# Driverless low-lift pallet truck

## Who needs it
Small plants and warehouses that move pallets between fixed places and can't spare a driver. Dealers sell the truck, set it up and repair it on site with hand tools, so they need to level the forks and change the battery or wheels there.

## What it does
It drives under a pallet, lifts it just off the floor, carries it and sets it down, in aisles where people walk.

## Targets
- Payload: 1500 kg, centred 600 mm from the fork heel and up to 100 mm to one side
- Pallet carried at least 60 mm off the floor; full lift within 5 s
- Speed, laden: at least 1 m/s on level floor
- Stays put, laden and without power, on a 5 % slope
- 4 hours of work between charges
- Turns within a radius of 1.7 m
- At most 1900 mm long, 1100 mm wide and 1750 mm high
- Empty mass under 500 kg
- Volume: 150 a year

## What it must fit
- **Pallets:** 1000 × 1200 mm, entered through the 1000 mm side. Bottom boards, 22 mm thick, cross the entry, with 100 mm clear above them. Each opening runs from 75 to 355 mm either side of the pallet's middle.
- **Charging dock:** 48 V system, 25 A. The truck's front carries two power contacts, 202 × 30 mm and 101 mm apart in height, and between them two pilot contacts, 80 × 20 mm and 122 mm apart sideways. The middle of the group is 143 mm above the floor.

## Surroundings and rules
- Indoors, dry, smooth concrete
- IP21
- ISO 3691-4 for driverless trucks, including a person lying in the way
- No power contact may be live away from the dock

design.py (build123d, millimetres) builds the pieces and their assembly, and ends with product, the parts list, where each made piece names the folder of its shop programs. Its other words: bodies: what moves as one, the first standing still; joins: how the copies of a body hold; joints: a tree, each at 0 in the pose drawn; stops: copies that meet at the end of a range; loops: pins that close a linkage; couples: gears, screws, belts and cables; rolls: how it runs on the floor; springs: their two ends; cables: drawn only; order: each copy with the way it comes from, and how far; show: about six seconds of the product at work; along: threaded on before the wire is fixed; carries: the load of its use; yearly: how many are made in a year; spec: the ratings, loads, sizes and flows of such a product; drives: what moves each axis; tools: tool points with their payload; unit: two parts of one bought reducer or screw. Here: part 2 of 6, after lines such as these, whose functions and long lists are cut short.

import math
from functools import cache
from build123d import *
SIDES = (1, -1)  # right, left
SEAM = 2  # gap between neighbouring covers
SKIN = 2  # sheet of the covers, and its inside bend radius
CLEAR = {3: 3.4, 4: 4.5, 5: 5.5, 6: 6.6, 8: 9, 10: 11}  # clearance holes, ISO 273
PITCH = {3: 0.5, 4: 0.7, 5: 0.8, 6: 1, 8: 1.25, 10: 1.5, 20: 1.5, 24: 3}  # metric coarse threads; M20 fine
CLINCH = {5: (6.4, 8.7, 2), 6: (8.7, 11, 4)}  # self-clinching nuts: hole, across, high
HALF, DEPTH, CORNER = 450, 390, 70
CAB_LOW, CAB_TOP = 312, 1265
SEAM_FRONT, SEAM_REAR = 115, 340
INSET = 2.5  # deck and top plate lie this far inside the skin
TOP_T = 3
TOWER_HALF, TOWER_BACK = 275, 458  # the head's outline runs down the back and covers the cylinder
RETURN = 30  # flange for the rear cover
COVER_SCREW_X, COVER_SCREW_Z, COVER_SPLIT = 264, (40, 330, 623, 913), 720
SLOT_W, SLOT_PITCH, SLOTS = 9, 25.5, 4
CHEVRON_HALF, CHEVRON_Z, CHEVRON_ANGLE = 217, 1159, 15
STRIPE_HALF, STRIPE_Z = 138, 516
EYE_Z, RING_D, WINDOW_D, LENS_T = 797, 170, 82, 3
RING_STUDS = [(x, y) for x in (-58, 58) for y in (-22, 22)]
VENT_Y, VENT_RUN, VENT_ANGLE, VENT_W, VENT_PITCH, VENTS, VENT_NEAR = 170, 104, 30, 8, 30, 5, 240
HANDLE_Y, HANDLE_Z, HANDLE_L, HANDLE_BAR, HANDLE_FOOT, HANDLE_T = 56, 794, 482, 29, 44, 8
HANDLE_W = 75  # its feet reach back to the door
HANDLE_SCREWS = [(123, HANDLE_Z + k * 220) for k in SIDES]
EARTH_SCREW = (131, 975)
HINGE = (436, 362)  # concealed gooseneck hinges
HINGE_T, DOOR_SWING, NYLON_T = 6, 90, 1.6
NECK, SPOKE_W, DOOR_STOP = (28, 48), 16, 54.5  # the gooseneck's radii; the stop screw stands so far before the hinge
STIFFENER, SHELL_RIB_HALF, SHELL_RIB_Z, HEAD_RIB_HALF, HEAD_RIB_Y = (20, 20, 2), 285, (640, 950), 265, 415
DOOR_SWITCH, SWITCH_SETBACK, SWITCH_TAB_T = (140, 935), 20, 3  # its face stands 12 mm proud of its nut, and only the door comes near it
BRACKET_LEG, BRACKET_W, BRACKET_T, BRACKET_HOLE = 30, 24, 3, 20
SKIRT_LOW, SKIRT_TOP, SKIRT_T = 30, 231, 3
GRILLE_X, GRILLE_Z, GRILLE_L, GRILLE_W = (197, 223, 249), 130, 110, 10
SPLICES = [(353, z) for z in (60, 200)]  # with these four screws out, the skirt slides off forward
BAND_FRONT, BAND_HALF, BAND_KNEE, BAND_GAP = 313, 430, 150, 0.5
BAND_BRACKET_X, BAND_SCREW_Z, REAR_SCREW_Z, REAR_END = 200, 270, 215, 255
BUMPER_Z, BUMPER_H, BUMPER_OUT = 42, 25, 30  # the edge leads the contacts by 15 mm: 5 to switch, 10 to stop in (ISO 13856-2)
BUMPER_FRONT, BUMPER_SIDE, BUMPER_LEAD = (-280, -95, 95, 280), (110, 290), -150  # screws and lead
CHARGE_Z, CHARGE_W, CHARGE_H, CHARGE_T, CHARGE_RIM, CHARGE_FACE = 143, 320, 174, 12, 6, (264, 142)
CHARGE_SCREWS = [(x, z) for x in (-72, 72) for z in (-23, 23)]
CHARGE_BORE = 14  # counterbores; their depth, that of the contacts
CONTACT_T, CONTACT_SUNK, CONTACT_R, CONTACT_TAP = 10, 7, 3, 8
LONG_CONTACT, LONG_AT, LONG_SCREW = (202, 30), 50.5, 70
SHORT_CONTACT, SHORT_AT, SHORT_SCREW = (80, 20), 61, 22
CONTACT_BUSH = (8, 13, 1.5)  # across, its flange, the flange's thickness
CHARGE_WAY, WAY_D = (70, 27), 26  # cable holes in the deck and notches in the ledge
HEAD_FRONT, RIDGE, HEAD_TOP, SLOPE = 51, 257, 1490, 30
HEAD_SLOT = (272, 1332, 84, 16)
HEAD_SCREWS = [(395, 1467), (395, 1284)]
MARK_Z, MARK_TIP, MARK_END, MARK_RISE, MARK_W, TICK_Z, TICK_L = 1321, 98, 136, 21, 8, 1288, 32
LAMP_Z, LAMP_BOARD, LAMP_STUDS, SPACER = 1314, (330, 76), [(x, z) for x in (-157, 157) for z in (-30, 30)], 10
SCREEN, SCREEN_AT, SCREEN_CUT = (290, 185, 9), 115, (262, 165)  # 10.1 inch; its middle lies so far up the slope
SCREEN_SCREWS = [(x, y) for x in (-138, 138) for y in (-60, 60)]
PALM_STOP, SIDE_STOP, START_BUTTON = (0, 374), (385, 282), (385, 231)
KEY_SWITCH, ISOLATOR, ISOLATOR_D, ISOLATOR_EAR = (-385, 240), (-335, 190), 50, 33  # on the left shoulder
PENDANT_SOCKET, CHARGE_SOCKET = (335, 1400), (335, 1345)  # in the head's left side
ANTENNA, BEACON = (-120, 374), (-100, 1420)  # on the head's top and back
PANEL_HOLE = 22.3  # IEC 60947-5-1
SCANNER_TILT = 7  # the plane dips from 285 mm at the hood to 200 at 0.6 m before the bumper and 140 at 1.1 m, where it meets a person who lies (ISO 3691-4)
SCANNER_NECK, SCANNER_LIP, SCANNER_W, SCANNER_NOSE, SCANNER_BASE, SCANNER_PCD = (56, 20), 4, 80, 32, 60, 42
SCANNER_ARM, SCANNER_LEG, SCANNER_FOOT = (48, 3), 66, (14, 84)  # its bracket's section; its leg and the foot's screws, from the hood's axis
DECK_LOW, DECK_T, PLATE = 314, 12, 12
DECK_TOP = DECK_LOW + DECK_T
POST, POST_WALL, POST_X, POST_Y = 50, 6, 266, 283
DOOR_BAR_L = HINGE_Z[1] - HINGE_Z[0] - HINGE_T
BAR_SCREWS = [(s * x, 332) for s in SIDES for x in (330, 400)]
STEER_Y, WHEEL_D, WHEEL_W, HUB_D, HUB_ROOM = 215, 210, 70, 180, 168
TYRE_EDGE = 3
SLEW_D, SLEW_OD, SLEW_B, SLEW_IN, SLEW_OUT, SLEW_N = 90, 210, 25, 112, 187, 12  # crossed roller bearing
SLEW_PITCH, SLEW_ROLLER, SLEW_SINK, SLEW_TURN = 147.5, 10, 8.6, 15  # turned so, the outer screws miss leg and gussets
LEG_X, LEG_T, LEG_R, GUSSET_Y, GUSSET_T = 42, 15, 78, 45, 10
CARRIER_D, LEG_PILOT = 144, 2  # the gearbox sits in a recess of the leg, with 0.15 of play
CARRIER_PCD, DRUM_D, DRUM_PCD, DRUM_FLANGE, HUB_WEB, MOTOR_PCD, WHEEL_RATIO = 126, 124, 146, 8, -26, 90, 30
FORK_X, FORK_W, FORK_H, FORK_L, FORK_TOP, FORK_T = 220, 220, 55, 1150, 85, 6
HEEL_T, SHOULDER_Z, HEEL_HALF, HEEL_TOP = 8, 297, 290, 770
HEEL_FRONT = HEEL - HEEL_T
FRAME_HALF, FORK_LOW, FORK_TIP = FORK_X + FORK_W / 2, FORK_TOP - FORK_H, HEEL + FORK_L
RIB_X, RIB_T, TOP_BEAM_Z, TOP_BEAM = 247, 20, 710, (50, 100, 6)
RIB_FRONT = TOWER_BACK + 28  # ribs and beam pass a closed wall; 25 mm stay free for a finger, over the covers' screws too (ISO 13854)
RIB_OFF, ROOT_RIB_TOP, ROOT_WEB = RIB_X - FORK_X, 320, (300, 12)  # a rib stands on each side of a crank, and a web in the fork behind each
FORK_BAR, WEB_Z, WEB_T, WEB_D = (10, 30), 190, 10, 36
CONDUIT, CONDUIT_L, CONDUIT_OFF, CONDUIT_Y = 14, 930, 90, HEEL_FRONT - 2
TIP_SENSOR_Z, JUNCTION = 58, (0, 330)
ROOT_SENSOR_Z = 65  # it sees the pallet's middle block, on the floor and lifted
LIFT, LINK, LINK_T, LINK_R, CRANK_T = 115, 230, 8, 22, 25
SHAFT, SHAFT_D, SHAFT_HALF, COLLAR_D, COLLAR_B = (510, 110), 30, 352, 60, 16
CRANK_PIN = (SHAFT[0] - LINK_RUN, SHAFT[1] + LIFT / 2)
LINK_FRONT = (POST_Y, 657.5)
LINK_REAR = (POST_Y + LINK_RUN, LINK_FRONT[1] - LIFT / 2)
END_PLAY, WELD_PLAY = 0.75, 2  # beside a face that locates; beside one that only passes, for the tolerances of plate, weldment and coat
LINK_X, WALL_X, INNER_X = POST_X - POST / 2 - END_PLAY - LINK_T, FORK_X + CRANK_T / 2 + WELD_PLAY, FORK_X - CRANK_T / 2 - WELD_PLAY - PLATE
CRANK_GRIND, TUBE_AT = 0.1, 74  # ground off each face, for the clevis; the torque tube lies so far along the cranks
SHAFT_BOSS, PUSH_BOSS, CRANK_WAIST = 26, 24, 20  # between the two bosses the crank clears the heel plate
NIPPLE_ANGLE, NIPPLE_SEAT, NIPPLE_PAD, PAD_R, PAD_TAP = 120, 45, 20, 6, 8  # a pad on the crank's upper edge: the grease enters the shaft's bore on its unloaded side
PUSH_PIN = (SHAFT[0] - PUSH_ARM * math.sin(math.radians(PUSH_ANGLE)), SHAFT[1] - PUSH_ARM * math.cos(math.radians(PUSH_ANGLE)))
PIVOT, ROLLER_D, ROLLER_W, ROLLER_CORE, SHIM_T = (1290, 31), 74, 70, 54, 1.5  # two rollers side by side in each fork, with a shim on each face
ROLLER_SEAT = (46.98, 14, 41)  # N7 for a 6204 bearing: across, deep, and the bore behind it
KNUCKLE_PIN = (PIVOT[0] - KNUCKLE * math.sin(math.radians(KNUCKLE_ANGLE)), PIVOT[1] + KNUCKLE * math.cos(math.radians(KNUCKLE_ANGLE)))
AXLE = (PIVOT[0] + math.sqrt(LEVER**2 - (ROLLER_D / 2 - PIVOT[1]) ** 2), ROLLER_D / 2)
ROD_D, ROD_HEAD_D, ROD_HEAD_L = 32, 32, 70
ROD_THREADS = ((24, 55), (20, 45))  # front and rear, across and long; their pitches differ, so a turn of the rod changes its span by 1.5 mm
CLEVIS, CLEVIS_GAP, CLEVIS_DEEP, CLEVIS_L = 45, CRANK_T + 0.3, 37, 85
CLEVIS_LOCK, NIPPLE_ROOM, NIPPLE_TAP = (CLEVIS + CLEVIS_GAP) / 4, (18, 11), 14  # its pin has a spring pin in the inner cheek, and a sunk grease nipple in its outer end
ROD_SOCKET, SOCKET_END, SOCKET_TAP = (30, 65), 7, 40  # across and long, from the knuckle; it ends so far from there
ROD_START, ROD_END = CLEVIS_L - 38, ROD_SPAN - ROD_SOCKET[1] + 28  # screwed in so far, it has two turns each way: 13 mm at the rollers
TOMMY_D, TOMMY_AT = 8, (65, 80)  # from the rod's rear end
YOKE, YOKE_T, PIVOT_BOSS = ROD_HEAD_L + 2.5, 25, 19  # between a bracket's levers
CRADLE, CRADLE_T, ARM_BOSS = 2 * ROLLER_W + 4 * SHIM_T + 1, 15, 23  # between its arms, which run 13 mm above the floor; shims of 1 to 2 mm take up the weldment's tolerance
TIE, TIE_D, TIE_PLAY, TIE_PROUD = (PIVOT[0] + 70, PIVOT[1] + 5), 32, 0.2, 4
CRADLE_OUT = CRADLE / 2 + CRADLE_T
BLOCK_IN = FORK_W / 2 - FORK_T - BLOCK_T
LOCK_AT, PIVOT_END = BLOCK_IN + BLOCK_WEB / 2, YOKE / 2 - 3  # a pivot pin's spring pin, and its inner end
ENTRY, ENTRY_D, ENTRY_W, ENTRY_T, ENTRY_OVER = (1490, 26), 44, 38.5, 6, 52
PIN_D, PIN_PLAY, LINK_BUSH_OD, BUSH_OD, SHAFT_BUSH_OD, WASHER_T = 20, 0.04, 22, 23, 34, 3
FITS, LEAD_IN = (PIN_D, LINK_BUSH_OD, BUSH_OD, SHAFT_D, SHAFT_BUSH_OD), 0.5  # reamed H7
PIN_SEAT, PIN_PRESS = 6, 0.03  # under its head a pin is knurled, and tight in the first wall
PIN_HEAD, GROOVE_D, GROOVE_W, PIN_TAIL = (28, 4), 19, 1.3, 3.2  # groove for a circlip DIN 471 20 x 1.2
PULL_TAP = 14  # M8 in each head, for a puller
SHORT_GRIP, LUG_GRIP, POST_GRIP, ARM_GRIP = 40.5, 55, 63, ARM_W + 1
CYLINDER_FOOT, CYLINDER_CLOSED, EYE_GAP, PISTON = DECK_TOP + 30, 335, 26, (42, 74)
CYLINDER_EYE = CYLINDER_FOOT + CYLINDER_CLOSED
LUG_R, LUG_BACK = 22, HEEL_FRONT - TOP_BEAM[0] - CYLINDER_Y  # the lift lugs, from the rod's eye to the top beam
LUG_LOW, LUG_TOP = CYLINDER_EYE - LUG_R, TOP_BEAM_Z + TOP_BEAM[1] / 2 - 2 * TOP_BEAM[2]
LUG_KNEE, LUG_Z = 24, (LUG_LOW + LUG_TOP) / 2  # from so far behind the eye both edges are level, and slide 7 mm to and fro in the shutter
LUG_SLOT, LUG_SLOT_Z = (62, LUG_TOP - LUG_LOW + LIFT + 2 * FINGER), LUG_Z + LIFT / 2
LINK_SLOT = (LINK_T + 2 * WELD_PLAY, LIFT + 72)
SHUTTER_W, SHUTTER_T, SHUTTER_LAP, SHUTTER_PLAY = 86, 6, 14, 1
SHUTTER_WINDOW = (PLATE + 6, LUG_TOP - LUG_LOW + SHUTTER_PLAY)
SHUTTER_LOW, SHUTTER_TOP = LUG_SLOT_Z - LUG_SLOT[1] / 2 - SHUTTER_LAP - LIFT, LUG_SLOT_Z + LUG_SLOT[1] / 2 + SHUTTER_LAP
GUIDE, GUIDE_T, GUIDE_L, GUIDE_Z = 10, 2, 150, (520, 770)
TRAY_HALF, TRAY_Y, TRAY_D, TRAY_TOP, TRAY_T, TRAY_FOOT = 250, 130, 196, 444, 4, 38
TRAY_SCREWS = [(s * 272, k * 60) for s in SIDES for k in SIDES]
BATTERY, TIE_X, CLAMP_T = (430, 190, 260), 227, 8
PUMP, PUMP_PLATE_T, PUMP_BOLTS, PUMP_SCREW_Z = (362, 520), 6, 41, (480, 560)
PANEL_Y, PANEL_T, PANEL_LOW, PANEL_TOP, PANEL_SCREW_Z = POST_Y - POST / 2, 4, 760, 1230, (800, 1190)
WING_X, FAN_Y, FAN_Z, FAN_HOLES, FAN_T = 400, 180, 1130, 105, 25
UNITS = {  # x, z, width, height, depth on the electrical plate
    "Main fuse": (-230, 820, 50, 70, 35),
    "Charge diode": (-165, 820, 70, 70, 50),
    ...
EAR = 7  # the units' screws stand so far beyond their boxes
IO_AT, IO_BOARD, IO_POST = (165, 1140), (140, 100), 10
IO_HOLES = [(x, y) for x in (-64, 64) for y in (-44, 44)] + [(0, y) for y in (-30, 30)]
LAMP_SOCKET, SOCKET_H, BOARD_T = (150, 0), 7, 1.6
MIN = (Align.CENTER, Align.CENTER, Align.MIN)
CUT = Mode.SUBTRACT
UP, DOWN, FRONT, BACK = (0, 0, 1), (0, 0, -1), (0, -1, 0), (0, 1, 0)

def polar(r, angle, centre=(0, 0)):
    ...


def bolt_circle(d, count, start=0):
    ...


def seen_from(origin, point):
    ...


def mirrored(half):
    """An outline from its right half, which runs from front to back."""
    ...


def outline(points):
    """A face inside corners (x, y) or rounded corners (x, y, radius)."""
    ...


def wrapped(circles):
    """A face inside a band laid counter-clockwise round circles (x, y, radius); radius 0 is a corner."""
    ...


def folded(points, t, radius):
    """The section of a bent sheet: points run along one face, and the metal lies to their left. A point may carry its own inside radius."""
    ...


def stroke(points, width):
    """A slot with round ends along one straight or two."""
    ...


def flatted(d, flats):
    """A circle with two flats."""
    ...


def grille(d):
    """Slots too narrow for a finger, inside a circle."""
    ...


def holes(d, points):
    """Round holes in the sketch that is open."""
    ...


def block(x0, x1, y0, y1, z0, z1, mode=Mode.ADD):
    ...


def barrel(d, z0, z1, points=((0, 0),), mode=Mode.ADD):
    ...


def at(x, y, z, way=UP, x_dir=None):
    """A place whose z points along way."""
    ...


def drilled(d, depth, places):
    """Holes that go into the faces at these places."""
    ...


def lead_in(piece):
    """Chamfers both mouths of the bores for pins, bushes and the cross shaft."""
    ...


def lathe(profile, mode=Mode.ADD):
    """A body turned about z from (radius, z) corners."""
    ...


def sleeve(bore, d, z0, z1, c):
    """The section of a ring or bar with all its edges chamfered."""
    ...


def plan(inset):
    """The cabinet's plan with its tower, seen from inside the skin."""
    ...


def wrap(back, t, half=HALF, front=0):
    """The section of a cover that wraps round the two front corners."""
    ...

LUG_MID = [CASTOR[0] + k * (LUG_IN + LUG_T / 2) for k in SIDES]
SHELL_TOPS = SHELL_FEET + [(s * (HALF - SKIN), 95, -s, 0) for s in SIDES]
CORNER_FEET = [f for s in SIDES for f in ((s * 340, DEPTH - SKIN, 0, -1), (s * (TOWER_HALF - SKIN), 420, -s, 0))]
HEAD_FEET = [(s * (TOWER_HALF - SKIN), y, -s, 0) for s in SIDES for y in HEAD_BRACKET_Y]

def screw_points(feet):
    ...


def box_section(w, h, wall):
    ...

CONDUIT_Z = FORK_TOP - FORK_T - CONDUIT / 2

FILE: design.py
def make_heel_plate():
    """Its origin is on the floor."""
    notch = FORK_TOP - 2.5
    with BuildPart() as plate:
        with BuildSketch():
            add(outline(mirrored([(FORK_X - 25, FORK_LOW), (FORK_X - 25, notch, 4), (FORK_X + 25, notch, 4), (FORK_X + 25, FORK_LOW), (FRAME_HALF, FORK_LOW), (FRAME_HALF, SHOULDER_Z, 25), (HEEL_HALF, SHOULDER_Z, 10), (HEEL_HALF, HEEL_TOP, 25)])))
            holes(CONDUIT + 0.6, [(s * (FORK_X - CONDUIT_OFF), CONDUIT_Z) for s in SIDES])  # for the conduits
            holes(12, [(0, ROOT_SENSOR_Z)])  # M12 x 1
            holes(4, [(JUNCTION[0], JUNCTION[1] + k * (30 + EAR)) for k in SIDES])
        extrude(amount=HEEL_T)
    return plate.part


def make_cheek():
    """Its origin is the cross shaft."""
    back, low = HEEL_FRONT - SHAFT[0], FORK_LOW - SHAFT[1]
    with BuildPart() as cheek:
        with BuildSketch():
            add(wrapped([(back, low, 0), (back, 160, 0), (back - 12, 160, 0), (0, 0, 38), (back - 20, low, 0)]))
            holes(SHAFT_D, [(0, 0)])
        extrude(amount=PLATE)
        lead_in(cheek)
    return cheek.part


RIB_BACK, RIB_BOSS = HEEL_FRONT - SHAFT[0], 34
RIB_FOOT = [(-RIB_BOSS, -24, 22), (-4, -38, 14), (-4, FORK_LOW - SHAFT[1], 8), (RIB_BACK, FORK_LOW - SHAFT[1])]  # down in front of the fork, clear of the clevis pin


def make_rib():
    """Its origin is the cross shaft."""
    front, top = RIB_FRONT - SHAFT[0], HEEL_TOP - 10 - SHAFT[1]
    with BuildPart() as rib:
        with BuildSketch():
            add(outline([(RIB_BACK, top), (front, top, 8), (front, 80, 40), (-RIB_BOSS, 50, 40), *RIB_FOOT]))
            holes(SHAFT_D, [(0, 0)])
            holes(PIN_D, [seen_from(SHAFT, LINK_REAR)])
        extrude(amount=RIB_T)
        lead_in(rib)
    return rib.part


def make_root_rib():
    """On the crank's inner side, so that the cross shaft pulls the fork on its middle. Its origin is the cross shaft."""
    top = ROOT_RIB_TOP - SHAFT[1]
    with BuildPart() as rib:
        with BuildSketch():
            add(outline([(RIB_BACK, top), (RIB_BACK - 10, top), (-RIB_BOSS, 25, 30), *RIB_FOOT]))
            holes(SHAFT_D, [(0, 0)])
        extrude(amount=RIB_T)
        lead_in(rib)
    return rib.part


def make_heel_web():
    """It leads the cheek's load into the rib."""
    with BuildPart() as web:
        Box(FRAME_HALF - PLATE - RIB_X - RIB_T, WEB_D, WEB_T, align=MIN)
    return web.part


def make_top_beam():
    with BuildPart() as beam:
        extrude(box_section(*TOP_BEAM), amount=RIB_X, both=True)
        drilled(6, TOP_BEAM[2], [at(0, -TOP_BEAM[1] / 2, 0, FRONT)])  # vent
    return beam.part


def make_lift_lug():
    rise = LUG_TOP - CYLINDER_EYE
    with BuildPart() as lug:
        with BuildSketch():
            add(wrapped([(0, 0, LUG_R), (LUG_BACK, -LUG_R, 0), (LUG_BACK, rise, 0), (LUG_KNEE, rise, 0)]))
            holes(PIN_D, [(0, 0)])
        extrude(amount=PLATE)
        lead_in(lug)
    return lug.part




def make_crank():
    """Cross shaft and clevis pin, both 30 across, run in greased bushes: under 40 MPa with the rated load."""
    a, d, seat = seen_from(SHAFT, CRANK_PIN), seen_from(SHAFT, PUSH_PIN), polar(NIPPLE_SEAT, NIPPLE_ANGLE)
    pad = [(*polar(s * NIPPLE_PAD / 2, NIPPLE_ANGLE - 90, seat), 0) for s in SIDES]
    mouth = at(*seat, CRANK_T / 2, (*polar(1, NIPPLE_ANGLE), 0), UP)
    with BuildPart() as crank:
        with BuildSketch(Plane.XY.offset(CRANK_GRIND)) as plate:
            add(wrapped([(0, 0, SHAFT_BOSS), *pad, (*a, LINK_R), (*d, CRANK_WAIST)]))
            fillet(plate.vertices().sort_by_distance(seat)[:2], PAD_R)
            with Locations(d):
                Circle(PUSH_BOSS)
            holes(SHAFT_BUSH_OD, [(0, 0), d])
            holes(BUSH_OD, [a])
        extrude(amount=CRANK_T - 2 * CRANK_GRIND)
        lead_in(crank)
        drilled(6 - PITCH[6], NIPPLE_SEAT, [mouth])
        drilled(6, PAD_TAP, [mouth])  # for the grease nipple
    return crank.part


TUBE, TUBE_HALF = (45, 7), FORK_X - CRANK_T / 2 + CRANK_GRIND


def make_torque_tube():
    with BuildPart() as tube:
        barrel(TUBE[0], -TUBE_HALF, TUBE_HALF)
        barrel(TUBE[0] - 2 * TUBE[1], -FORK_X, FORK_X, mode=CUT)
    return tube.part


COLLAR_X, SPACER_ENDS = FRAME_HALF + END_PLAY, (0.5, RIB_X - FORK_X - CRANK_T / 2 - 0.5)


def make_cross_shaft():
    with BuildPart() as shaft:
        lathe(sleeve(0, SHAFT_D - 0.05, -SHAFT_HALF, SHAFT_HALF, 1))
        drilled(8, SHAFT_D, [at(SHAFT_D / 2, 0, s * (COLLAR_X + COLLAR_B / 2), (1, 0, 0)) for s in SIDES])
    return shaft.part


def make_collar():
    with BuildPart() as collar:
        lathe(sleeve(SHAFT_D, COLLAR_D, -COLLAR_B / 2, COLLAR_B / 2, 1))
        drilled(8, COLLAR_D, [at(COLLAR_D / 2, 0, 0, (1, 0, 0))])
    return collar.part


def make_crank_spacer():
    """The two locate the cranks between the outer ribs; they are faced to suit the weldments."""
    with BuildPart() as spacer:
        lathe(sleeve(SHAFT_D + 0.2, 42, *SPACER_ENDS, 0.5))
    return spacer.part


def make_upper_link():
    with BuildPart() as link:
        with BuildSketch():
            with Locations((LINK / 2, 0)):
                SlotCenterToCenter(LINK, 2 * LINK_R)
            holes(LINK_BUSH_OD, [(0, 0), (LINK, 0)])
        extrude(amount=LINK_T)
        lead_in(link)
    return link.part


def make_clevis():
    """Its origin is its pin. The shank is as low as the rod, to pass under the fork's top."""
    r, h = CLEVIS / 2, ROD_D / 2
    with BuildPart() as clevis:
        with BuildSketch(Plane.YZ):
            add(outline(mirrored([(r, -r, r), (r, r / 2, 20), (h, CLEVIS_DEEP, 20), (h, CLEVIS_L)])))
            holes(SHAFT_D, [(0, 0)])
        extrude(amount=r, both=True)
        lead_in(clevis)
        block(-CLEVIS_GAP / 2, CLEVIS_GAP / 2, -r, r, -r, CLEVIS_DEEP, CUT)
        barrel(ROD_THREADS[0][0], CLEVIS_DEEP, CLEVIS_L, mode=CUT)
        drilled(5, CLEVIS, [at(-CLEVIS_LOCK, r, 0, BACK)])  # right through, for the spring pin
    return clevis.part


def make_clevis_pin():
    """Flush with the clevis, so that it passes between the ribs. A grease gun reaches it from the truck's side with the forks down."""
    r, (room, deep) = CLEVIS / 2, NIPPLE_ROOM
    with BuildPart() as pin:
        lathe(sleeve(0, SHAFT_D - PIN_PLAY, -r, r, 1))
        barrel(room, r - deep, r, mode=CUT)
        barrel(6, r - deep - NIPPLE_TAP, r - deep, mode=CUT)
        drilled(3, SHAFT_D, [at(SHAFT_D / 2, 0, 0, (1, 0, 0))])  # grease way
        drilled(5, SHAFT_D, [at(SHAFT_D / 2, 0, -CLEVIS_LOCK, (1, 0, 0))])
    return pin.part


def make_push_rod():
    """Its origin is the clevis pin. To level the raised forks it is turned in place, by a tommy bar from below."""
    (front, front_l), (rear, rear_l) = [(d / 2, length) for d, length in ROD_THREADS]
    r, neck, waist = ROD_D / 2, ROD_START + front_l, ROD_END - rear_l
    with BuildPart() as rod:
        lathe([(0, ROD_START), (front - 2, ROD_START), (front, ROD_START + 2), (front, neck), (r, neck + r - front), (r, waist - r + rear), (rear, waist), (rear, ROD_END - 1), (rear - 1, ROD_END), (0, ROD_END)])
        drilled(TOMMY_D, ROD_D, [at(r * i, r * j, ROD_END - back, (i, j, 0)) for back, (i, j) in zip(TOMMY_AT, ((1, 0), (0, 1)))])
    return rod.part


def make_rod_socket():
    """Its origin is the knuckle; its end is hollowed to fit the rod's head."""
    d, length = ROD_SOCKET
    with BuildPart() as socket:
        lathe([(0, -length), (d / 2 - 0.5, -length), (d / 2, 0.5 - length), (d / 2, -SOCKET_END), (0, -SOCKET_END)])
        barrel(ROD_THREADS[1][0], -length, SOCKET_TAP - length, mode=CUT)
        drilled(ROD_HEAD_D, 2 * d, [at(d, 0, 0, (1, 0, 0))])
    return socket.part


def make_rod_head():
    with BuildPart() as head:
        lathe(sleeve(BUSH_OD, ROD_HEAD_D, -ROD_HEAD_L / 2, ROD_HEAD_L / 2, 0.5))
    return head.part


def make_bracket_lever():
    """Its origin is the pivot in the fork."""
    knuckle, tie = seen_from(PIVOT, KNUCKLE_PIN), seen_from(PIVOT, TIE)
    with BuildPart() as lever:
        with BuildSketch():
            add(wrapped([(0, 0, PIVOT_BOSS), (*tie, ARM_BOSS), (*knuckle, 16.5)]))
            holes(BUSH_OD, [(0, 0)])
            holes(PIN_D, [knuckle])
            holes(TIE_D + TIE_PLAY, [tie])
        extrude(amount=YOKE_T)
        lead_in(lever)
    return lever.part


def make_roller_arm():
    """Behind the pivot block, outside the rollers; its origin is their axle."""
    tie = seen_from(AXLE, TIE)
    with BuildPart() as arm:
        with BuildSketch():
            add(wrapped([(*tie, ARM_BOSS), (0, 0, ARM_BOSS)]))
            holes(PIN_D, [(0, 0)])
            holes(TIE_D + TIE_PLAY, [tie])
        extrude(amount=CRADLE_T)
        lead_in(arm)
        drilled(5, 2 * ARM_BOSS + 2, [at(0, ARM_BOSS + 1, CRADLE_T / 2, BACK)])  # right through, for the spring pin
    return arm.part


def make_arm_tie():
    """It runs through both levers and both arms."""
    with BuildPart() as tie:
        barrel(TIE_D, -CRADLE_OUT - TIE_PROUD, CRADLE_OUT + TIE_PROUD)
    return tie.part


def make_entry_roller():
    with BuildPart() as roller:
        lathe(sleeve(PIN_D + 0.2, ENTRY_D, -ENTRY_W / 2, ENTRY_W / 2, 1))
    return roller.part


def make_roller_axle():
    """Pinned in one arm only; its other end floats."""
    with BuildPart() as axle:
        lathe(sleeve(0, PIN_D - 0.01, -CRADLE_OUT, CRADLE_OUT, 1))
        drilled(5, PIN_D, [at(0, PIN_D / 2, CRADLE_OUT - CRADLE_T / 2, BACK)])
    return axle.part


def make_knuckle_pin():
    """Captive between the two pivot blocks, which are welded in on a gauge."""
    with BuildPart() as pin:
        lathe(sleeve(0, PIN_D - PIN_PLAY, -KNUCKLE_HALF, KNUCKLE_HALF, 1))
    return pin.part


KNUCKLE_HALF = BLOCK_IN - END_PLAY


def make_pivot_pin():
    """Its origin is the fork's middle; it ends flush with the fork's side. A drift from one side drives both out of the other."""
    with BuildPart() as pin:
        lathe(sleeve(0, PIN_D - PIN_PLAY, PIVOT_END, FORK_W / 2, 1))
        drilled(5, PIN_D, [at(PIN_D / 2, 0, LOCK_AT, (1, 0, 0))])
    return pin.part


def headed_pin(grip):
    """Its origin is under the head."""
    r, seat, (d, h), end = (PIN_D - PIN_PLAY) / 2, (PIN_D + PIN_PRESS) / 2, PIN_HEAD, -grip - GROOVE_W - PIN_TAIL
    return [(0, end), (r - 1, end), (r, end + 1), (r, -grip - GROOVE_W), (GROOVE_D / 2, -grip - GROOVE_W), (GROOVE_D / 2, -grip), (r, -grip), (r, -PIN_SEAT), (seat, 0.5 - PIN_SEAT), (seat, 0), (d / 2, 0), (d / 2, h - 1), (d / 2 - 1, h), (4, h), (4, h - PULL_TAP), (0, h - PULL_TAP)]


def make_short_pin():
    with BuildPart() as pin:
        lathe(headed_pin(SHORT_GRIP))
    return pin.part


def make_lug_pin():
    with BuildPart() as pin:
        lathe(headed_pin(LUG_GRIP))
    return pin.part


def make_post_pin():
    with BuildPart() as pin:
        lathe(headed_pin(POST_GRIP))
    return pin.part


def make_castor_pin():
    with BuildPart() as pin:
        lathe(headed_pin(ARM_GRIP))
    return pin.part


# ---------------------------------------------------------------- skin; the large covers have their origin on the floor under the front face


def make_skirt():
    with BuildPart() as skirt:
        with BuildSketch(Plane.XY.offset(SKIRT_LOW)):
            add(wrap(SEAM_REAR - SEAM / 2, SKIRT_T))
        extrude(amount=SKIRT_TOP - SKIRT_LOW)
        with BuildSketch(Plane.XZ):
            with Locations(*[(s * x, GRILLE_Z) for s in SIDES for x in GRILLE_X]):
                SlotOverall(GRILLE_L, GRILLE_W, rotation=90)
            with Locations(*[(0, CHARGE_Z + k * LONG_AT) for k in (-1, 0, 1)]):
                SlotOverall(190, 22)  # for the contacts' screws and leads
            with Locations(*[(x, CHARGE_Z + z) for x, z in CHARGE_SCREWS]):
                Circle(CLINCH[5][0] / 2)
            with Locations(*[(x, BUMPER_Z) for x in BUMPER_FRONT]):
                Circle(CLEAR[5] / 2)
            with Locations((BUMPER_LEAD, BUMPER_Z)):
                Circle(4)  # the safety edge's lead
        extrude(amount=-SKIRT_T, mode=CUT)
        drilled(CLEAR[5], SKIRT_T, [at(s * HALF, y, BUMPER_Z, (s, 0, 0)) for s in SIDES for y in BUMPER_SIDE])
    return skirt.part


def make_ledge():
    x, back, inner = HALF - SKIRT_T, DEPTH - SKIRT_T, BAND_HALF - 28
    with BuildPart() as ledge:
        with BuildSketch():
            add(outline(mirrored([(x, SKIRT_T, CORNER - SKIRT_T), (x, back, 4), (inner, back, 3), (inner, BAND_KNEE + 5, 20), (BAND_FRONT + 4, 46, 20)])))
            with Locations(*[(s * CHARGE_WAY[0], CHARGE_WAY[1] + WAY_D / 2) for s in SIDES]):
                SlotCenterToCenter(WAY_D, WAY_D, rotation=90, mode=CUT)  # open to the rear, for the leads
        extrude(amount=SKIRT_T)
    return ledge.part


def make_splice_tab():
    with BuildPart() as tab:
        with BuildSketch():
            add(outline([(-38, -14, 3), (13, -14, 3), (13, 14, 3), (-38, 14, 3)]))
            holes(CLINCH[5][0], [(0, 0)])
        extrude(amount=SKIRT_T)
    return tab.part


def make_right_rear_skirt():
    with BuildPart() as skirt:
        with BuildSketch(Plane.XY.offset(SKIRT_LOW)):
            add(folded([(HALF, SEAM_REAR + SEAM / 2), (HALF, DEPTH), (REAR_END, DEPTH)], SKIRT_T, SKIRT_T))
        extrude(amount=SKIRT_TOP - SKIRT_LOW)
        drilled(CLEAR[5], SKIRT_T, [at(HALF, *p, (1, 0, 0)) for p in SPLICES])
        drilled(CLEAR[6], SKIRT_T, [at(x, DEPTH, REAR_SCREW_Z, BACK) for x in LUG_MID])
    return skirt.part


def make_left_rear_skirt():
    with BuildPart() as skirt:
        mirror(make_right_rear_skirt(), about=Plane.YZ)
    return skirt.part


def make_band():
    back = DEPTH - SKIRT_T + SKIN
    right = [(BAND_FRONT, 0), (BAND_HALF, BAND_KNEE), (BAND_HALF, back), (REAR_END, back)]
    with BuildPart() as band:
        with BuildSketch(Plane.XY.offset(SKIRT_TOP + BAND_GAP)):
            add(folded([(-x, y) for x, y in reversed(right)] + right, SKIN, SKIN))
        extrude(amount=CAB_LOW - SKIRT_TOP - 2 * BAND_GAP)
        drilled(CLEAR[6], SKIN, [at(s * x, back, BAND_SCREW_Z, BACK) for s in SIDES for x in LUG_MID])
    return band.part


def make_charge_block():
    """Its origin is the middle of its back."""
    with BuildPart() as charge:
        Box(CHARGE_W, CHARGE_H, CHARGE_RIM, align=MIN)
        with BuildSketch(Plane.XY.offset(CHARGE_RIM)):
            Rectangle(CHARGE_W, CHARGE_H)
        with BuildSketch(Plane.XY.offset(CHARGE_T)):
            Rectangle(*CHARGE_FACE)
        loft(ruled=True)
        with BuildSketch(Plane.XY.offset(CHARGE_T)):
            for (x, y), (w, h), _ in CONTACTS:
                with Locations((x, y)):
                    RectangleRounded(w + 0.4, h + 0.4, CONTACT_R + 0.2)
        extrude(amount=-CONTACT_SUNK, mode=CUT)
        barrel(CONTACT_BUSH[0] + 0.2, 0, CHARGE_T, CONTACT_SCREWS, CUT)
        with Locations(*[(x, y, CHARGE_T) for x, y in CHARGE_SCREWS]):
            CounterBoreHole(CONTACT_BUSH[0] / 2 + 0.1, CHARGE_BORE / 2, CONTACT_SUNK)
    return charge.part


CONTACTS = [((0, k * LONG_AT), LONG_CONTACT, LONG_SCREW) for k in SIDES] + [((s * SHORT_AT, 0), SHORT_CONTACT, SHORT_SCREW) for s in SIDES]
CONTACT_SCREWS = [(x + s * off, y) for (x, y), _, off in CONTACTS for s in SIDES]


def make_long_contact():
    with BuildPart() as contact:
        with BuildSketch():
            RectangleRounded(*LONG_CONTACT, CONTACT_R)
        extrude(amount=CONTACT_T)
        drilled(5, CONTACT_TAP, [at(s * LONG_SCREW, 0, 0, DOWN) for s in SIDES])
    return contact.part


def make_short_contact():
    with BuildPart() as contact:
        with BuildSketch():
            RectangleRounded(*SHORT_CONTACT, CONTACT_R)
        extrude(amount=CONTACT_T)
        drilled(5, CONTACT_TAP, [at(s * SHORT_SCREW, 0, 0, DOWN) for s in SIDES])
    return contact.part


def make_contact_bush():
    """It takes a screw's preload through the plastic block, and at a contact it carries the current to the lead's ring lug."""
    d, flange, t = CONTACT_BUSH
    with BuildPart() as bush:
        lathe([(CLEAR[5] / 2, t), (flange / 2, t), (flange / 2, 0), (d / 2, 0), (d / 2, CONTACT_SUNK - CHARGE_T), (CLEAR[5] / 2, CONTACT_SUNK - CHARGE_T)])
    return bush.part


def make_front_shell():
    rise = CHEVRON_HALF * math.tan(math.radians(CHEVRON_ANGLE))
    chevron = stroke([(-CHEVRON_HALF, rise), (0, 0), (CHEVRON_HALF, rise)], SLOT_W)
    with BuildPart() as shell:
        with BuildSketch(Plane.XY.offset(CAB_LOW)):
            add(wrap(SEAM_FRONT - SEAM / 2, SKIN))
        extrude(amount=CAB_TOP - CAB_LOW)
        with BuildSketch(Plane.XZ):
            with Locations(*[(0, CHEVRON_Z - k * SLOT_PITCH) for k in range(SLOTS)]):
                add(chevron)
            with Locations(*[(0, STRIPE_Z - k * SLOT_PITCH) for k in range(SLOTS)]):
                SlotOverall(2 * STRIPE_HALF + SLOT_W / 2, SLOT_W)
            with Locations((0, EYE_Z)):
                Circle(WINDOW_D / 2 - 8)
                with Locations(*RING_STUDS):
                    Circle(3.25)
        extrude(amount=-SKIN, mode=CUT)
    return shell.part


def make_shell_rib():
    with BuildPart() as rib:
        extrude(box_section(*STIFFENER), amount=SHELL_RIB_HALF, both=True)
    return rib.part


def make_chevron_lens():
    """Yellow, behind the chevrons; its origin is the highest one's apex."""
    x, low = CHEVRON_HALF + 18, -(SLOTS - 1) * SLOT_PITCH - 18
    rise = x * math.tan(math.radians(CHEVRON_ANGLE))
    with BuildPart() as lens:
        with BuildSketch():
            add(outline([(0, low, 20), (x, low + rise, 5), (x, 18 + rise, 5), (0, 18, 20), (-x, 18 + rise, 5), (-x, low + rise, 5)]))
        extrude(amount=LENS_T)
    return lens.part


def make_stripe_lens():
    with BuildPart() as lens:
        with BuildSketch():
            RectangleRounded(2 * STRIPE_HALF + 36, (SLOTS - 1) * SLOT_PITCH + 36, 5)
        extrude(amount=LENS_T)
    return lens.part


def make_eye_ring():
    with BuildPart() as ring:
        with BuildSketch():
            Circle(RING_D / 2)
            holes(WINDOW_D, [(0, 0)])
        extrude(amount=LENS_T)
    return ring.part


def make_eye_window():
    with BuildPart() as window:
        barrel(WINDOW_D - 0.8, 0, LENS_T)
    return window.part


CAMERA_OUT, CAMERA_SCREW, CAMERA_SOCKET, CAMERA_PLUG = 34, 15, (0, -15), 12


def make_camera_bracket():
    with BuildPart() as bracket:
        with BuildSketch(Plane.XZ):
            add(folded([(-70, 0), (-38, 0), (-38, CAMERA_OUT), (38, CAMERA_OUT), (38, 0), (70, 0)], SKIN, SKIN))
        extrude(amount=32, both=True)
        barrel(CLEAR[4], 0, 2 * CAMERA_OUT, RING_STUDS + [(s * CAMERA_SCREW, 0) for s in SIDES], CUT)
        barrel(18, 0, 2 * CAMERA_OUT, [CAMERA_SOCKET], CUT)
    return bracket.part


def make_door():
    """Drawn in the truck's y and z."""
    rise = VENT_RUN * math.tan(math.radians(VENT_ANGLE))
    vents = [stroke([(VENT_Y, z), (VENT_Y + VENT_RUN, z + s * rise)], VENT_W) for s in SIDES for k in range(VENTS) for z in [EYE_Z + s * (VENT_NEAR + k * VENT_PITCH)]]
    with BuildPart() as door:
        with BuildSketch():
            add(outline([(SEAM_FRONT + SEAM / 2, CAB_LOW, 2), (SEAM_REAR - SEAM / 2, CAB_LOW, 2), (SEAM_REAR - SEAM / 2, CAB_TOP, 2), (SEAM_FRONT + SEAM / 2, CAB_TOP, 2)]))
            add(vents, mode=CUT)
            holes(CLEAR[6], HANDLE_SCREWS)
            holes(CLEAR[4], [EARTH_SCREW])
        extrude(amount=SKIN)
    return door.part


def make_handle():
    h = HANDLE_L / 2
    half = [(0, h, 6), (HANDLE_W, h, 6), (HANDLE_W, h - HANDLE_FOOT, 4), (HANDLE_BAR, h - HANDLE_FOOT, 4)]
    with BuildPart() as handle:
        with BuildSketch():
            add(outline(half + [(x, -y, r) for x, y, r in reversed(half)]))
            holes(6, [seen_from((HANDLE_Y, HANDLE_Z), p) for p in HANDLE_SCREWS])
        extrude(amount=HANDLE_T)
    return handle.part


def make_hinge_arm():
    """A gooseneck round the corner panel's edge; its spoke meets the head of an M6 screw in the deck when the door stands open."""
    door, far = HALF - SKIN - HINGE[0], 1.5 * NECK[1]
    spoke = -90 - DOOR_SWING - math.degrees(math.asin((SPOKE_W + 10) / 2 / DOOR_STOP))
    with BuildPart() as arm:
        with BuildSketch():
            Circle(NECK[1])
            Circle(NECK[0], mode=CUT)
            add(outline([(0, 0), polar(far, spoke), (-far, -far), (door, -far), (door, 0)]), mode=Mode.INTERSECT)
            with Locations(polar(DOOR_STOP / 2, spoke)):
                SlotCenterToCenter(DOOR_STOP, SPOKE_W, rotation=spoke)
            Circle(10)
            holes(8.2, [(0, 0)])
        extrude(amount=HINGE_T)
    return arm.part


def make_door_bar():
    """It ties a door's two hinge arms together."""
    with BuildPart() as bar:
        extrude(box_section(*STIFFENER), amount=DOOR_BAR_L)
    return bar.part


def make_door_tab():
    """The door closes on it, and on the magnet in it."""
    with BuildPart() as tab:
        with BuildSketch():
            add(outline([(-40, -16, 3), (15, -16, 3), (15, 16, 3), (-40, 16, 3)]))
            holes(15.2, [(0, 0)])
        extrude(amount=3)
    return tab.part


def make_switch_tab():
    """Cranked back from the shell; two nuts set the switch that stops the truck when the door opens. Its origin is on the door."""
    web = SEAM_FRONT - SEAM - SWITCH_TAB_T - DOOR_SWITCH[0]
    with BuildPart() as tab:
        with BuildSketch(Plane.XZ):
            add(folded([(web - 24, 0), (web, 0), (web, SWITCH_SETBACK), (15, SWITCH_SETBACK)], SWITCH_TAB_T, SWITCH_TAB_T))
        extrude(amount=16, both=True)
        barrel(12.5, SWITCH_SETBACK, SWITCH_SETBACK + SWITCH_TAB_T, mode=CUT)
    return tab.part


def make_corner_panel():
    """Its origin lies at half height, so that it serves both sides."""
    h = (CAB_TOP - CAB_LOW) / 2
    with BuildPart() as panel:
        with BuildSketch():
            add(folded([(HALF, SEAM_REAR + SEAM / 2), (HALF, DEPTH), (TOWER_HALF, DEPTH), (TOWER_HALF, TOWER_BACK - SKIN), (TOWER_HALF - RETURN, TOWER_BACK - SKIN)], SKIN, SKIN))
        extrude(amount=h, both=True)
        drilled(CLINCH[5][0], SKIN, [at(COVER_SCREW_X, TOWER_BACK - SKIN, z - h, BACK) for z in COVER_SCREW_Z])  # for clinch nuts
    return panel.part


LOOP_HOLE, LOOP_D, LOOP_FLATS = (100, 560), 10, 9  # for the strain relief of the cable to the forks


def rear_sheet(low, high):
    """One of the two rear covers. They part across the slots, so each slides off the shutter with the forks in place."""
    with BuildSketch() as sheet:
        add(outline(mirrored([(TOWER_HALF, low, 2), (TOWER_HALF, high, 2)])))
        with Locations((0, LUG_SLOT_Z)):
            RectangleRounded(*LUG_SLOT, 8, mode=CUT)  # for the lift lugs
        with Locations(*[(s * (LINK_X + LINK_T / 2), LINK_FRONT[1]) for s in SIDES]):
            RectangleRounded(*LINK_SLOT, 4, mode=CUT)  # for the upper links; 25 mm stay free for a finger at each end
        holes(CLEAR[5], [(s * COVER_SCREW_X, CAB_LOW + z) for s in SIDES for z in COVER_SCREW_Z])
    return sheet.sketch


def make_rear_cover():
    with BuildPart() as cover:
        extrude(rear_sheet(COVER_SPLIT + SEAM / 2, CAB_TOP), amount=SKIN)
    return cover.part


def make_lower_cover():
    with BuildPart() as cover:
        with BuildSketch():
            add(rear_sheet(CAB_LOW, COVER_SPLIT - SEAM / 2))
            add(Pos(*LOOP_HOLE) * flatted(LOOP_D, LOOP_FLATS), mode=CUT)
        extrude(amount=SKIN)
    return cover.part


def make_shutter():
    """The lift lugs reach through it and take it along, so it keeps their slot shut over the whole lift."""
    with BuildPart() as shutter:
        with BuildSketch():
            add(outline(mirrored([(SHUTTER_W / 2, SHUTTER_LOW, 5), (SHUTTER_W / 2, SHUTTER_TOP, 5)])))
            with Locations(*[(s * (EYE_GAP + PLATE) / 2, LUG_Z) for s in SIDES]):
                RectangleRounded(*SHUTTER_WINDOW, 2, mode=CUT)
        extrude(amount=SHUTTER_T)
    return shutter.part


def make_shutter_guide():
    """Two stand inside each rear cover; a fifth lies under the shutter, which waits on it while the forks are off."""
    with BuildPart() as guide:
        with BuildSketch():
            add(outline([(0, 0), (GUIDE, 0), (GUIDE, GUIDE_T), (GUIDE_T, GUIDE_T), (GUIDE_T, GUIDE), (0, GUIDE)]))
        extrude(amount=GUIDE_L)
    return guide.part


ISOLATOR_SCREWS = [(ISOLATOR[0], ISOLATOR[1] + k * ISOLATOR_EAR) for k in SIDES]


def make_top_plate():
    with BuildPart() as plate:
        with BuildSketch():
            add(plan(INSET))
            with Locations((0, 255)):
                RectangleRounded(430, 330, 30, mode=CUT)  # under the head
            holes(PANEL_HOLE, [SIDE_STOP, START_BUTTON, KEY_SWITCH])
            holes(ISOLATOR_D + 1, [ISOLATOR])
            holes(CLEAR[4], ISOLATOR_SCREWS)
            holes(CLEAR[6], BAR_SCREWS + screw_points(SHELL_TOPS + CORNER_FEET + HEAD_FEET))
        extrude(amount=TOP_T)
    return plate.part

def angle_section():
    return folded([(0, BRACKET_LEG), (0, 0), (BRACKET_LEG, 0)], BRACKET_T, BRACKET_T)


def make_foot_bracket():
    with BuildPart() as bracket:
        extrude(Plane.XZ * angle_section(), amount=BRACKET_W / 2, both=True)
        barrel(CLEAR[6], 0, BRACKET_T, [(BRACKET_HOLE, 0)], CUT)
    return bracket.part


def make_nut_bracket():
    with BuildPart() as bracket:
        extrude(Plane.XZ * angle_section(), amount=BRACKET_W / 2, both=True)
        barrel(CLINCH[6][0], 0, BRACKET_T, [(BRACKET_HOLE, 0)], CUT)
    return bracket.part


def make_scanner_bracket():
    """Its origin is on the deck, over the hood; the scanner hangs from its sloping arm."""
    (w, t), seat = SCANNER_ARM, Pos(0, 0, CAB_LOW - DECK_TOP) * Rot(SCANNER_TILT, 0, 0) * Pos(0, 0, SCANNER_BASE)
    middle = seat.position.Y, seat.position.Z
    knee = middle[1] + (SCANNER_LEG - middle[0]) * math.tan(math.radians(SCANNER_TILT))
    with BuildPart() as bracket:
        with BuildSketch(Plane.YZ):
            add(folded([polar(-w / 2, SCANNER_TILT, middle), (SCANNER_LEG, knee), (SCANNER_LEG, 0), (SCANNER_FOOT[1] + 12, 0)], t, t))
        extrude(amount=w / 2, both=True)
        barrel(CLEAR[5], 0, t, [(s * SCANNER_FOOT[0], SCANNER_FOOT[1]) for s in SIDES], CUT)
        drilled(CLEAR[5], t, [seat * Pos(x, y, t) for x, y in bolt_circle(SCANNER_PCD, 4, 45)])
        drilled(22, t, [seat * Pos(0, 0, t)])  # cable way
    return bracket.part


RISE = math.tan(math.radians(SLOPE))
BROW = HEAD_TOP - (RIDGE - HEAD_FRONT) * RISE  # where the slope's face lies over the front wall
UNDER = SKIN / math.cos(math.radians(SLOPE))
SLOPE_FACE = Plane((0, HEAD_FRONT, BROW), (1, 0, 0), (0, -math.sin(math.radians(SLOPE)), math.cos(math.radians(SLOPE))))
HEAD_BACK = TOWER_BACK - SKIN


def make_head_wall():
    """One strip round front and sides, cut square to its face; its outer edge carries the top."""
    eave = lambda y: BROW - UNDER + (y - HEAD_FRONT) * RISE
    knee = RIDGE + SKIN * math.tan(math.radians(SLOPE / 2))
    x0, y0 = TOWER_HALF - CORNER, HEAD_FRONT + CORNER
    marks = [stroke([(s * MARK_END, MARK_Z + MARK_RISE), (s * MARK_TIP, MARK_Z), (s * MARK_END, MARK_Z - MARK_RISE)], MARK_W) for s in SIDES]
    with BuildPart() as wall:
        with BuildSketch(Plane.XY.offset(CAB_TOP)):
            add(wrap(HEAD_BACK, SKIN, TOWER_HALF, HEAD_FRONT))
        extrude(amount=HEAD_TOP - SKIN - CAB_TOP)
        block(-x0, x0, 0, y0, eave(HEAD_FRONT), HEAD_TOP, CUT)
        with BuildSketch(Plane.YZ):
            add(outline([(y0, eave(y0)), (knee, HEAD_TOP - SKIN, SKIN), (HEAD_BACK + 5, HEAD_TOP - SKIN), (HEAD_BACK + 5, HEAD_TOP), (y0, HEAD_TOP)]))
        extrude(amount=TOWER_HALF + 5, both=True, mode=CUT)
        for s in SIDES:  # round each corner the edge climbs with the slope
            fan = [(polar(CORNER - 6, -a), polar(CORNER + 4, -a), eave(y0 - CORNER * math.sin(math.radians(a)))) for a in range(0, 91, 10)]
            add(Solid.make_loft([Wire.make_polygon([(s * (x0 + p[0]), y0 + p[1], z) for p, z in ((i, low), (o, low), (o, HEAD_TOP), (i, HEAD_TOP))]) for i, o, low in fan]), mode=CUT)
        with BuildSketch(Plane.XZ.offset(-HEAD_FRONT)):
            add(marks)
            with Locations((0, TICK_Z)):
                SlotOverall(TICK_L, MARK_W + 2, rotation=90)
        extrude(amount=-SKIN, mode=CUT)
        with BuildSketch(Plane.YZ):
            with Locations(HEAD_SLOT[:2]):
                SlotOverall(*HEAD_SLOT[2:], rotation=90)
            with Locations(*HEAD_SCREWS):
                Circle(CLEAR[5] / 2)
        extrude(amount=TOWER_HALF + 5, both=True, mode=CUT)
        drilled(PANEL_HOLE, SKIN, [at(-TOWER_HALF, *p, (-1, 0, 0)) for p in (PENDANT_SOCKET, CHARGE_SOCKET)])
    return wall.part


def make_head_top():
    stretch = 1 / math.cos(math.radians(SLOPE))
    start = -SKIN * RISE  # its square front edge stands on the wall's outer edge
    lip = SLOPE_FACE.from_local_coords((0, start, 0))
    with BuildPart() as top:
        with BuildSketch(Plane.YZ):
            add(folded([(HEAD_BACK, HEAD_TOP), (RIDGE, HEAD_TOP), (lip.Y, lip.Z)], SKIN, SKIN))
        extrude(amount=TOWER_HALF, both=True)
        with BuildSketch(SLOPE_FACE):
            for s in SIDES:
                x, y = s * (TOWER_HALF - CORNER), start + CORNER * stretch
                add(outline([(x, y), (x, start - 5), (x + s * (CORNER + 5), start - 5), (x + s * (CORNER + 5), y)]))
                with Locations((x, y)):
                    Ellipse(CORNER * stretch, CORNER, rotation=90, mode=CUT)
            with Locations((0, SCREEN_AT)):
                RectangleRounded(*SCREEN_CUT, 3)
                with Locations(*SCREEN_SCREWS):
                    Circle(CLEAR[4] / 2)
        extrude(amount=-SKIN, mode=CUT)
        barrel(PANEL_HOLE, HEAD_TOP - SKIN, HEAD_TOP, [PALM_STOP, ANTENNA], CUT)
    return top.part


def make_head_rib():
    """Under the top, behind the palm stop."""
    with BuildPart() as rib:
        extrude(box_section(*STIFFENER), amount=HEAD_RIB_HALF, both=True)
    return rib.part


def make_side_window():
    """Black, behind the slot in the head's side."""
    with BuildPart() as window:
        with BuildSketch():
            RectangleRounded(HEAD_SLOT[3] + 24, HEAD_SLOT[2] + 20, 4)
        extrude(amount=LENS_T)
    return window.part


def make_head_cover():
    x = TOWER_HALF - SKIN
    with BuildPart() as cover:
        with BuildSketch(Plane.XY.offset(CAB_TOP + 1)):
            add(folded([(x, HEAD_SCREWS[0][0] - 15), (x, TOWER_BACK + SKIN), (-x, TOWER_BACK + SKIN), (-x, HEAD_SCREWS[0][0] - 15)], SKIN, SKIN))
        extrude(amount=HEAD_TOP - SKIN - CAB_TOP - 2)
        drilled(CLINCH[5][0], SKIN, [at(s * x, y, z, (s, 0, 0)) for s in SIDES for y, z in HEAD_SCREWS])  # for clinch nuts
        drilled(PANEL_HOLE, SKIN, [at(BEACON[0], TOWER_BACK + SKIN, BEACON[1], BACK)])
    return cover.part


def make_blue_lens():
    with BuildPart() as lens:
        with BuildSketch():
            RectangleRounded(LAMP_BOARD[0] + 6, LAMP_BOARD[1] + 14, 4)
            holes(6, LAMP_STUDS)
        extrude(amount=LENS_T)
    return lens.part


# ---------------------------------------------------------------- what carries the electrics


def make_battery_tray():
    h, w, inner = TRAY_TOP - DECK_TOP - TRAY_T, TRAY_HALF + TRAY_FOOT, TRAY_HALF - TRAY_T
    with BuildPart() as tray:
        with BuildSketch(Plane.XZ):
            add(folded([(-w, 0), (-inner, 0), (-inner, h), (inner, h), (inner, 0), (w, 0)], TRAY_T, TRAY_T))
        extrude(amount=TRAY_D / 2, both=True)
        barrel(CLEAR[8], 0, TRAY_T, TRAY_SCREWS, CUT)
        barrel(8, h, h + TRAY_T, [(s * TIE_X, 0) for s in SIDES], CUT)
    return tray.part


def make_battery_clamp():
    with BuildPart() as clamp:
        with BuildSketch():
            RectangleRounded(2 * TIE_X + 26, 40, 8)
            holes(CLEAR[8], [(s * TIE_X, 0) for s in SIDES])
        extrude(amount=CLAMP_T)
    return clamp.part


def make_pump_plate():
    """Its origin is the middle of the power pack's manifold."""
    post = POST_X - PUMP[0]
    with BuildPart() as plate:
        with BuildSketch():
            add(outline([(post - 20, -55, 8), (58, -55, 8), (58, 55, 8), (post - 20, 55, 8)]))
            holes(CLEAR[6], [(post, z - PUMP[1]) for z in PUMP_SCREW_Z])
            holes(CLEAR[10], [(s * PUMP_BOLTS, 0) for s in SIDES])
        extrude(amount=PUMP_PLATE_T)
    return plate.part


UNIT_SCREWS = [(x, z + k * (h / 2 + EAR)) for x, z, w, h, d in UNITS.values() for k in SIDES]
FAN_SCREWS = [(FAN_Y + i * FAN_HOLES / 2, FAN_Z + j * FAN_HOLES / 2) for i in SIDES for j in SIDES]


def make_electrical_plate():
    """Two wings carry the fans behind the doors' upper vents."""
    x, wing = POST_X + POST / 2, 66
    with BuildPart() as plate:
        with BuildSketch(Plane.XY.offset(FAN_Z - wing)):
            add(folded([(WING_X, FAN_Y - wing), (WING_X, PANEL_Y), (-WING_X, PANEL_Y), (-WING_X, FAN_Y - wing)], PANEL_T, PANEL_T))
        extrude(amount=2 * wing)
        with BuildSketch(Plane.XZ.offset(-PANEL_Y)):
            add(outline(mirrored([(x, PANEL_LOW, 6), (x, PANEL_TOP, 6)])))
        extrude(amount=PANEL_T)
        with BuildSketch(Plane.XZ.offset(-PANEL_Y)):
            for d, points in ((4, UNIT_SCREWS), (3, [(IO_AT[0] + u, IO_AT[1] + v) for u, v in IO_HOLES]), (CLEAR[6], [(s * POST_X, z) for s in SIDES for z in PANEL_SCREW_Z])):
                with Locations(*points):
                    Circle(d / 2)
        extrude(amount=PANEL_T, mode=CUT)
        with BuildSketch(Plane.YZ):
            with Locations((FAN_Y, FAN_Z)):
                add(grille(112))
            with Locations(*FAN_SCREWS):
                Circle(2)
        extrude(amount=WING_X, both=True, mode=CUT)
    return plate.part


def make_fan_guard():
    with BuildPart() as guard:
        with BuildSketch():
            RectangleRounded(120, 120, 6)
            add(grille(112), mode=CUT)
            holes(CLEAR[4], [seen_from((FAN_Y, FAN_Z), p) for p in FAN_SCREWS])
        extrude(amount=SKIN)
    return guard.part


def make_control_board():
    with BuildPart() as board:
        with BuildSketch():
            Rectangle(*IO_BOARD)
            holes(3.2, IO_HOLES)
        extrude(amount=BOARD_T)
    return board.part


def make_lamp_board():
    with BuildPart() as board:
        with BuildSketch():
            Rectangle(*LAMP_BOARD)
            holes(4.3, LAMP_STUDS)
        extrude(amount=BOARD_T)
    return board.part


# ---------------------------------------------------------------- bought units


def make_slew_inner_ring():
    """The row of crossed rollers is drawn as one ridge on it."""
    p, h, mid, r, c = SLEW_PITCH / 2, 0.707 * SLEW_ROLLER, SLEW_B / 2, SLEW_D / 2, 0.05 * SLEW_B
    with BuildPart() as ring:
        lathe([(r + c, 0), (p - 0.25, 0), (p - 0.25, mid - h), (p, mid - h), (p + h, mid), (p, mid + h), (p - 0.25, mid + h), (p - 0.25, SLEW_B), (r + c, SLEW_B), (r, SLEW_B - c), (r, c)])
        barrel(8, 0, SLEW_B, bolt_circle(SLEW_IN, SLEW_N), CUT)
    return ring.part


def make_slew_outer_ring():
    p, h, mid, r, c = SLEW_PITCH / 2 + 0.25, 0.707 * SLEW_ROLLER, SLEW_B / 2, SLEW_OD / 2, 0.05 * SLEW_B
    with BuildPart() as ring:
        lathe([(p, 0), (r - c, 0), (r, c), (r, SLEW_B - c), (r - c, SLEW_B), (p, SLEW_B), (p, mid + h), (p + h, mid), (p, mid - h)])
        with Locations(*[(x, y, SLEW_B) for x, y in bolt_circle(SLEW_OUT, SLEW_N)]):
            CounterBoreHole(4.5, 7, SLEW_SINK)
    return ring.part


def make_gearbox_carrier():
    """The wheel gearbox's fixed part; its origin, like the motor's, is the middle of the wheel."""
    r = CARRIER_D / 2 - 0.075
    with BuildPart() as carrier:
        lathe([(21, -20), (45, -20), (45, 22), (r, 22), (r, LEG_X - 0.5), (r - 0.5, LEG_X), (35, LEG_X), (35, LEG_X - 4), (21, LEG_X - 4)])
        barrel(8, LEG_X - 18, LEG_X, bolt_circle(CARRIER_PCD, 8, 22.5), CUT)
        barrel(6, LEG_X - 14, LEG_X, bolt_circle(MOTOR_PCD, 4, 45), CUT)
    return carrier.part


def make_gearbox_drum():
    r = DRUM_D / 2 - 0.02
    with BuildPart() as drum:
        lathe([(0, -38), (r - 12, -38), (r - 10, -35), (r - 1, -35), (r, -34), (r, DRUM_FLANGE), (82, DRUM_FLANGE), (82, 21.5), (45.05, 21.5), (45.05, -20.5), (0, -20.5)])
        barrel(8, DRUM_FLANGE, 22, bolt_circle(DRUM_PCD, 8), CUT)
    return drum.part


def make_wheel_hub():
    """The wheels come with their treads cast on."""
    w, r, room, bore = WHEEL_W / 2, HUB_D / 2, HUB_ROOM / 2, DRUM_D / 2
    with BuildPart() as hub:
        lathe([(room + 1, -w), (r, -w), (r, w), (room + 1, w), (room, w - 1), (room, DRUM_FLANGE), (bore + 1, DRUM_FLANGE), (bore, DRUM_FLANGE - 1), (bore, HUB_WEB + 1), (bore + 1, HUB_WEB), (room, HUB_WEB), (room, 1 - w)])
        barrel(CLEAR[8], HUB_WEB, DRUM_FLANGE, bolt_circle(DRUM_PCD, 8), CUT)
    return hub.part


def tread(bore, d, w):
    """A tyre's section."""
    return [(bore / 2, -w / 2), (d / 2, -w / 2, TYRE_EDGE), (d / 2, w / 2, TYRE_EDGE), (bore / 2, w / 2)]


def make_drive_tyre():
    with BuildPart() as tyre:
        lathe(tread(HUB_D, WHEEL_D, WHEEL_W))
    return tyre.part


def make_roller_hub():
    w, r, (seat, deep, bore) = ROLLER_W / 2, ROLLER_CORE / 2, ROLLER_SEAT
    end = [(r, w), (seat / 2 + LEAD_IN, w), (seat / 2, w - LEAD_IN), (seat / 2, w - deep), (bore / 2, w - deep)]
    with BuildPart() as hub:
        lathe(end + [(x, -z) for x, z in reversed(end)])
    return hub.part


def make_roller_tyre():
    with BuildPart() as tyre:
        lathe(tread(ROLLER_CORE, ROLLER_D, ROLLER_W))
    return tyre.part


def make_gearbox_sun():
    with BuildPart() as sun:
        barrel(41.9, -20.2, LEG_X - 5)
        barrel(19, 6, LEG_X, mode=CUT)
        block(0, 12.3, -3, 3, 6, LEG_X, CUT)
    return sun.part
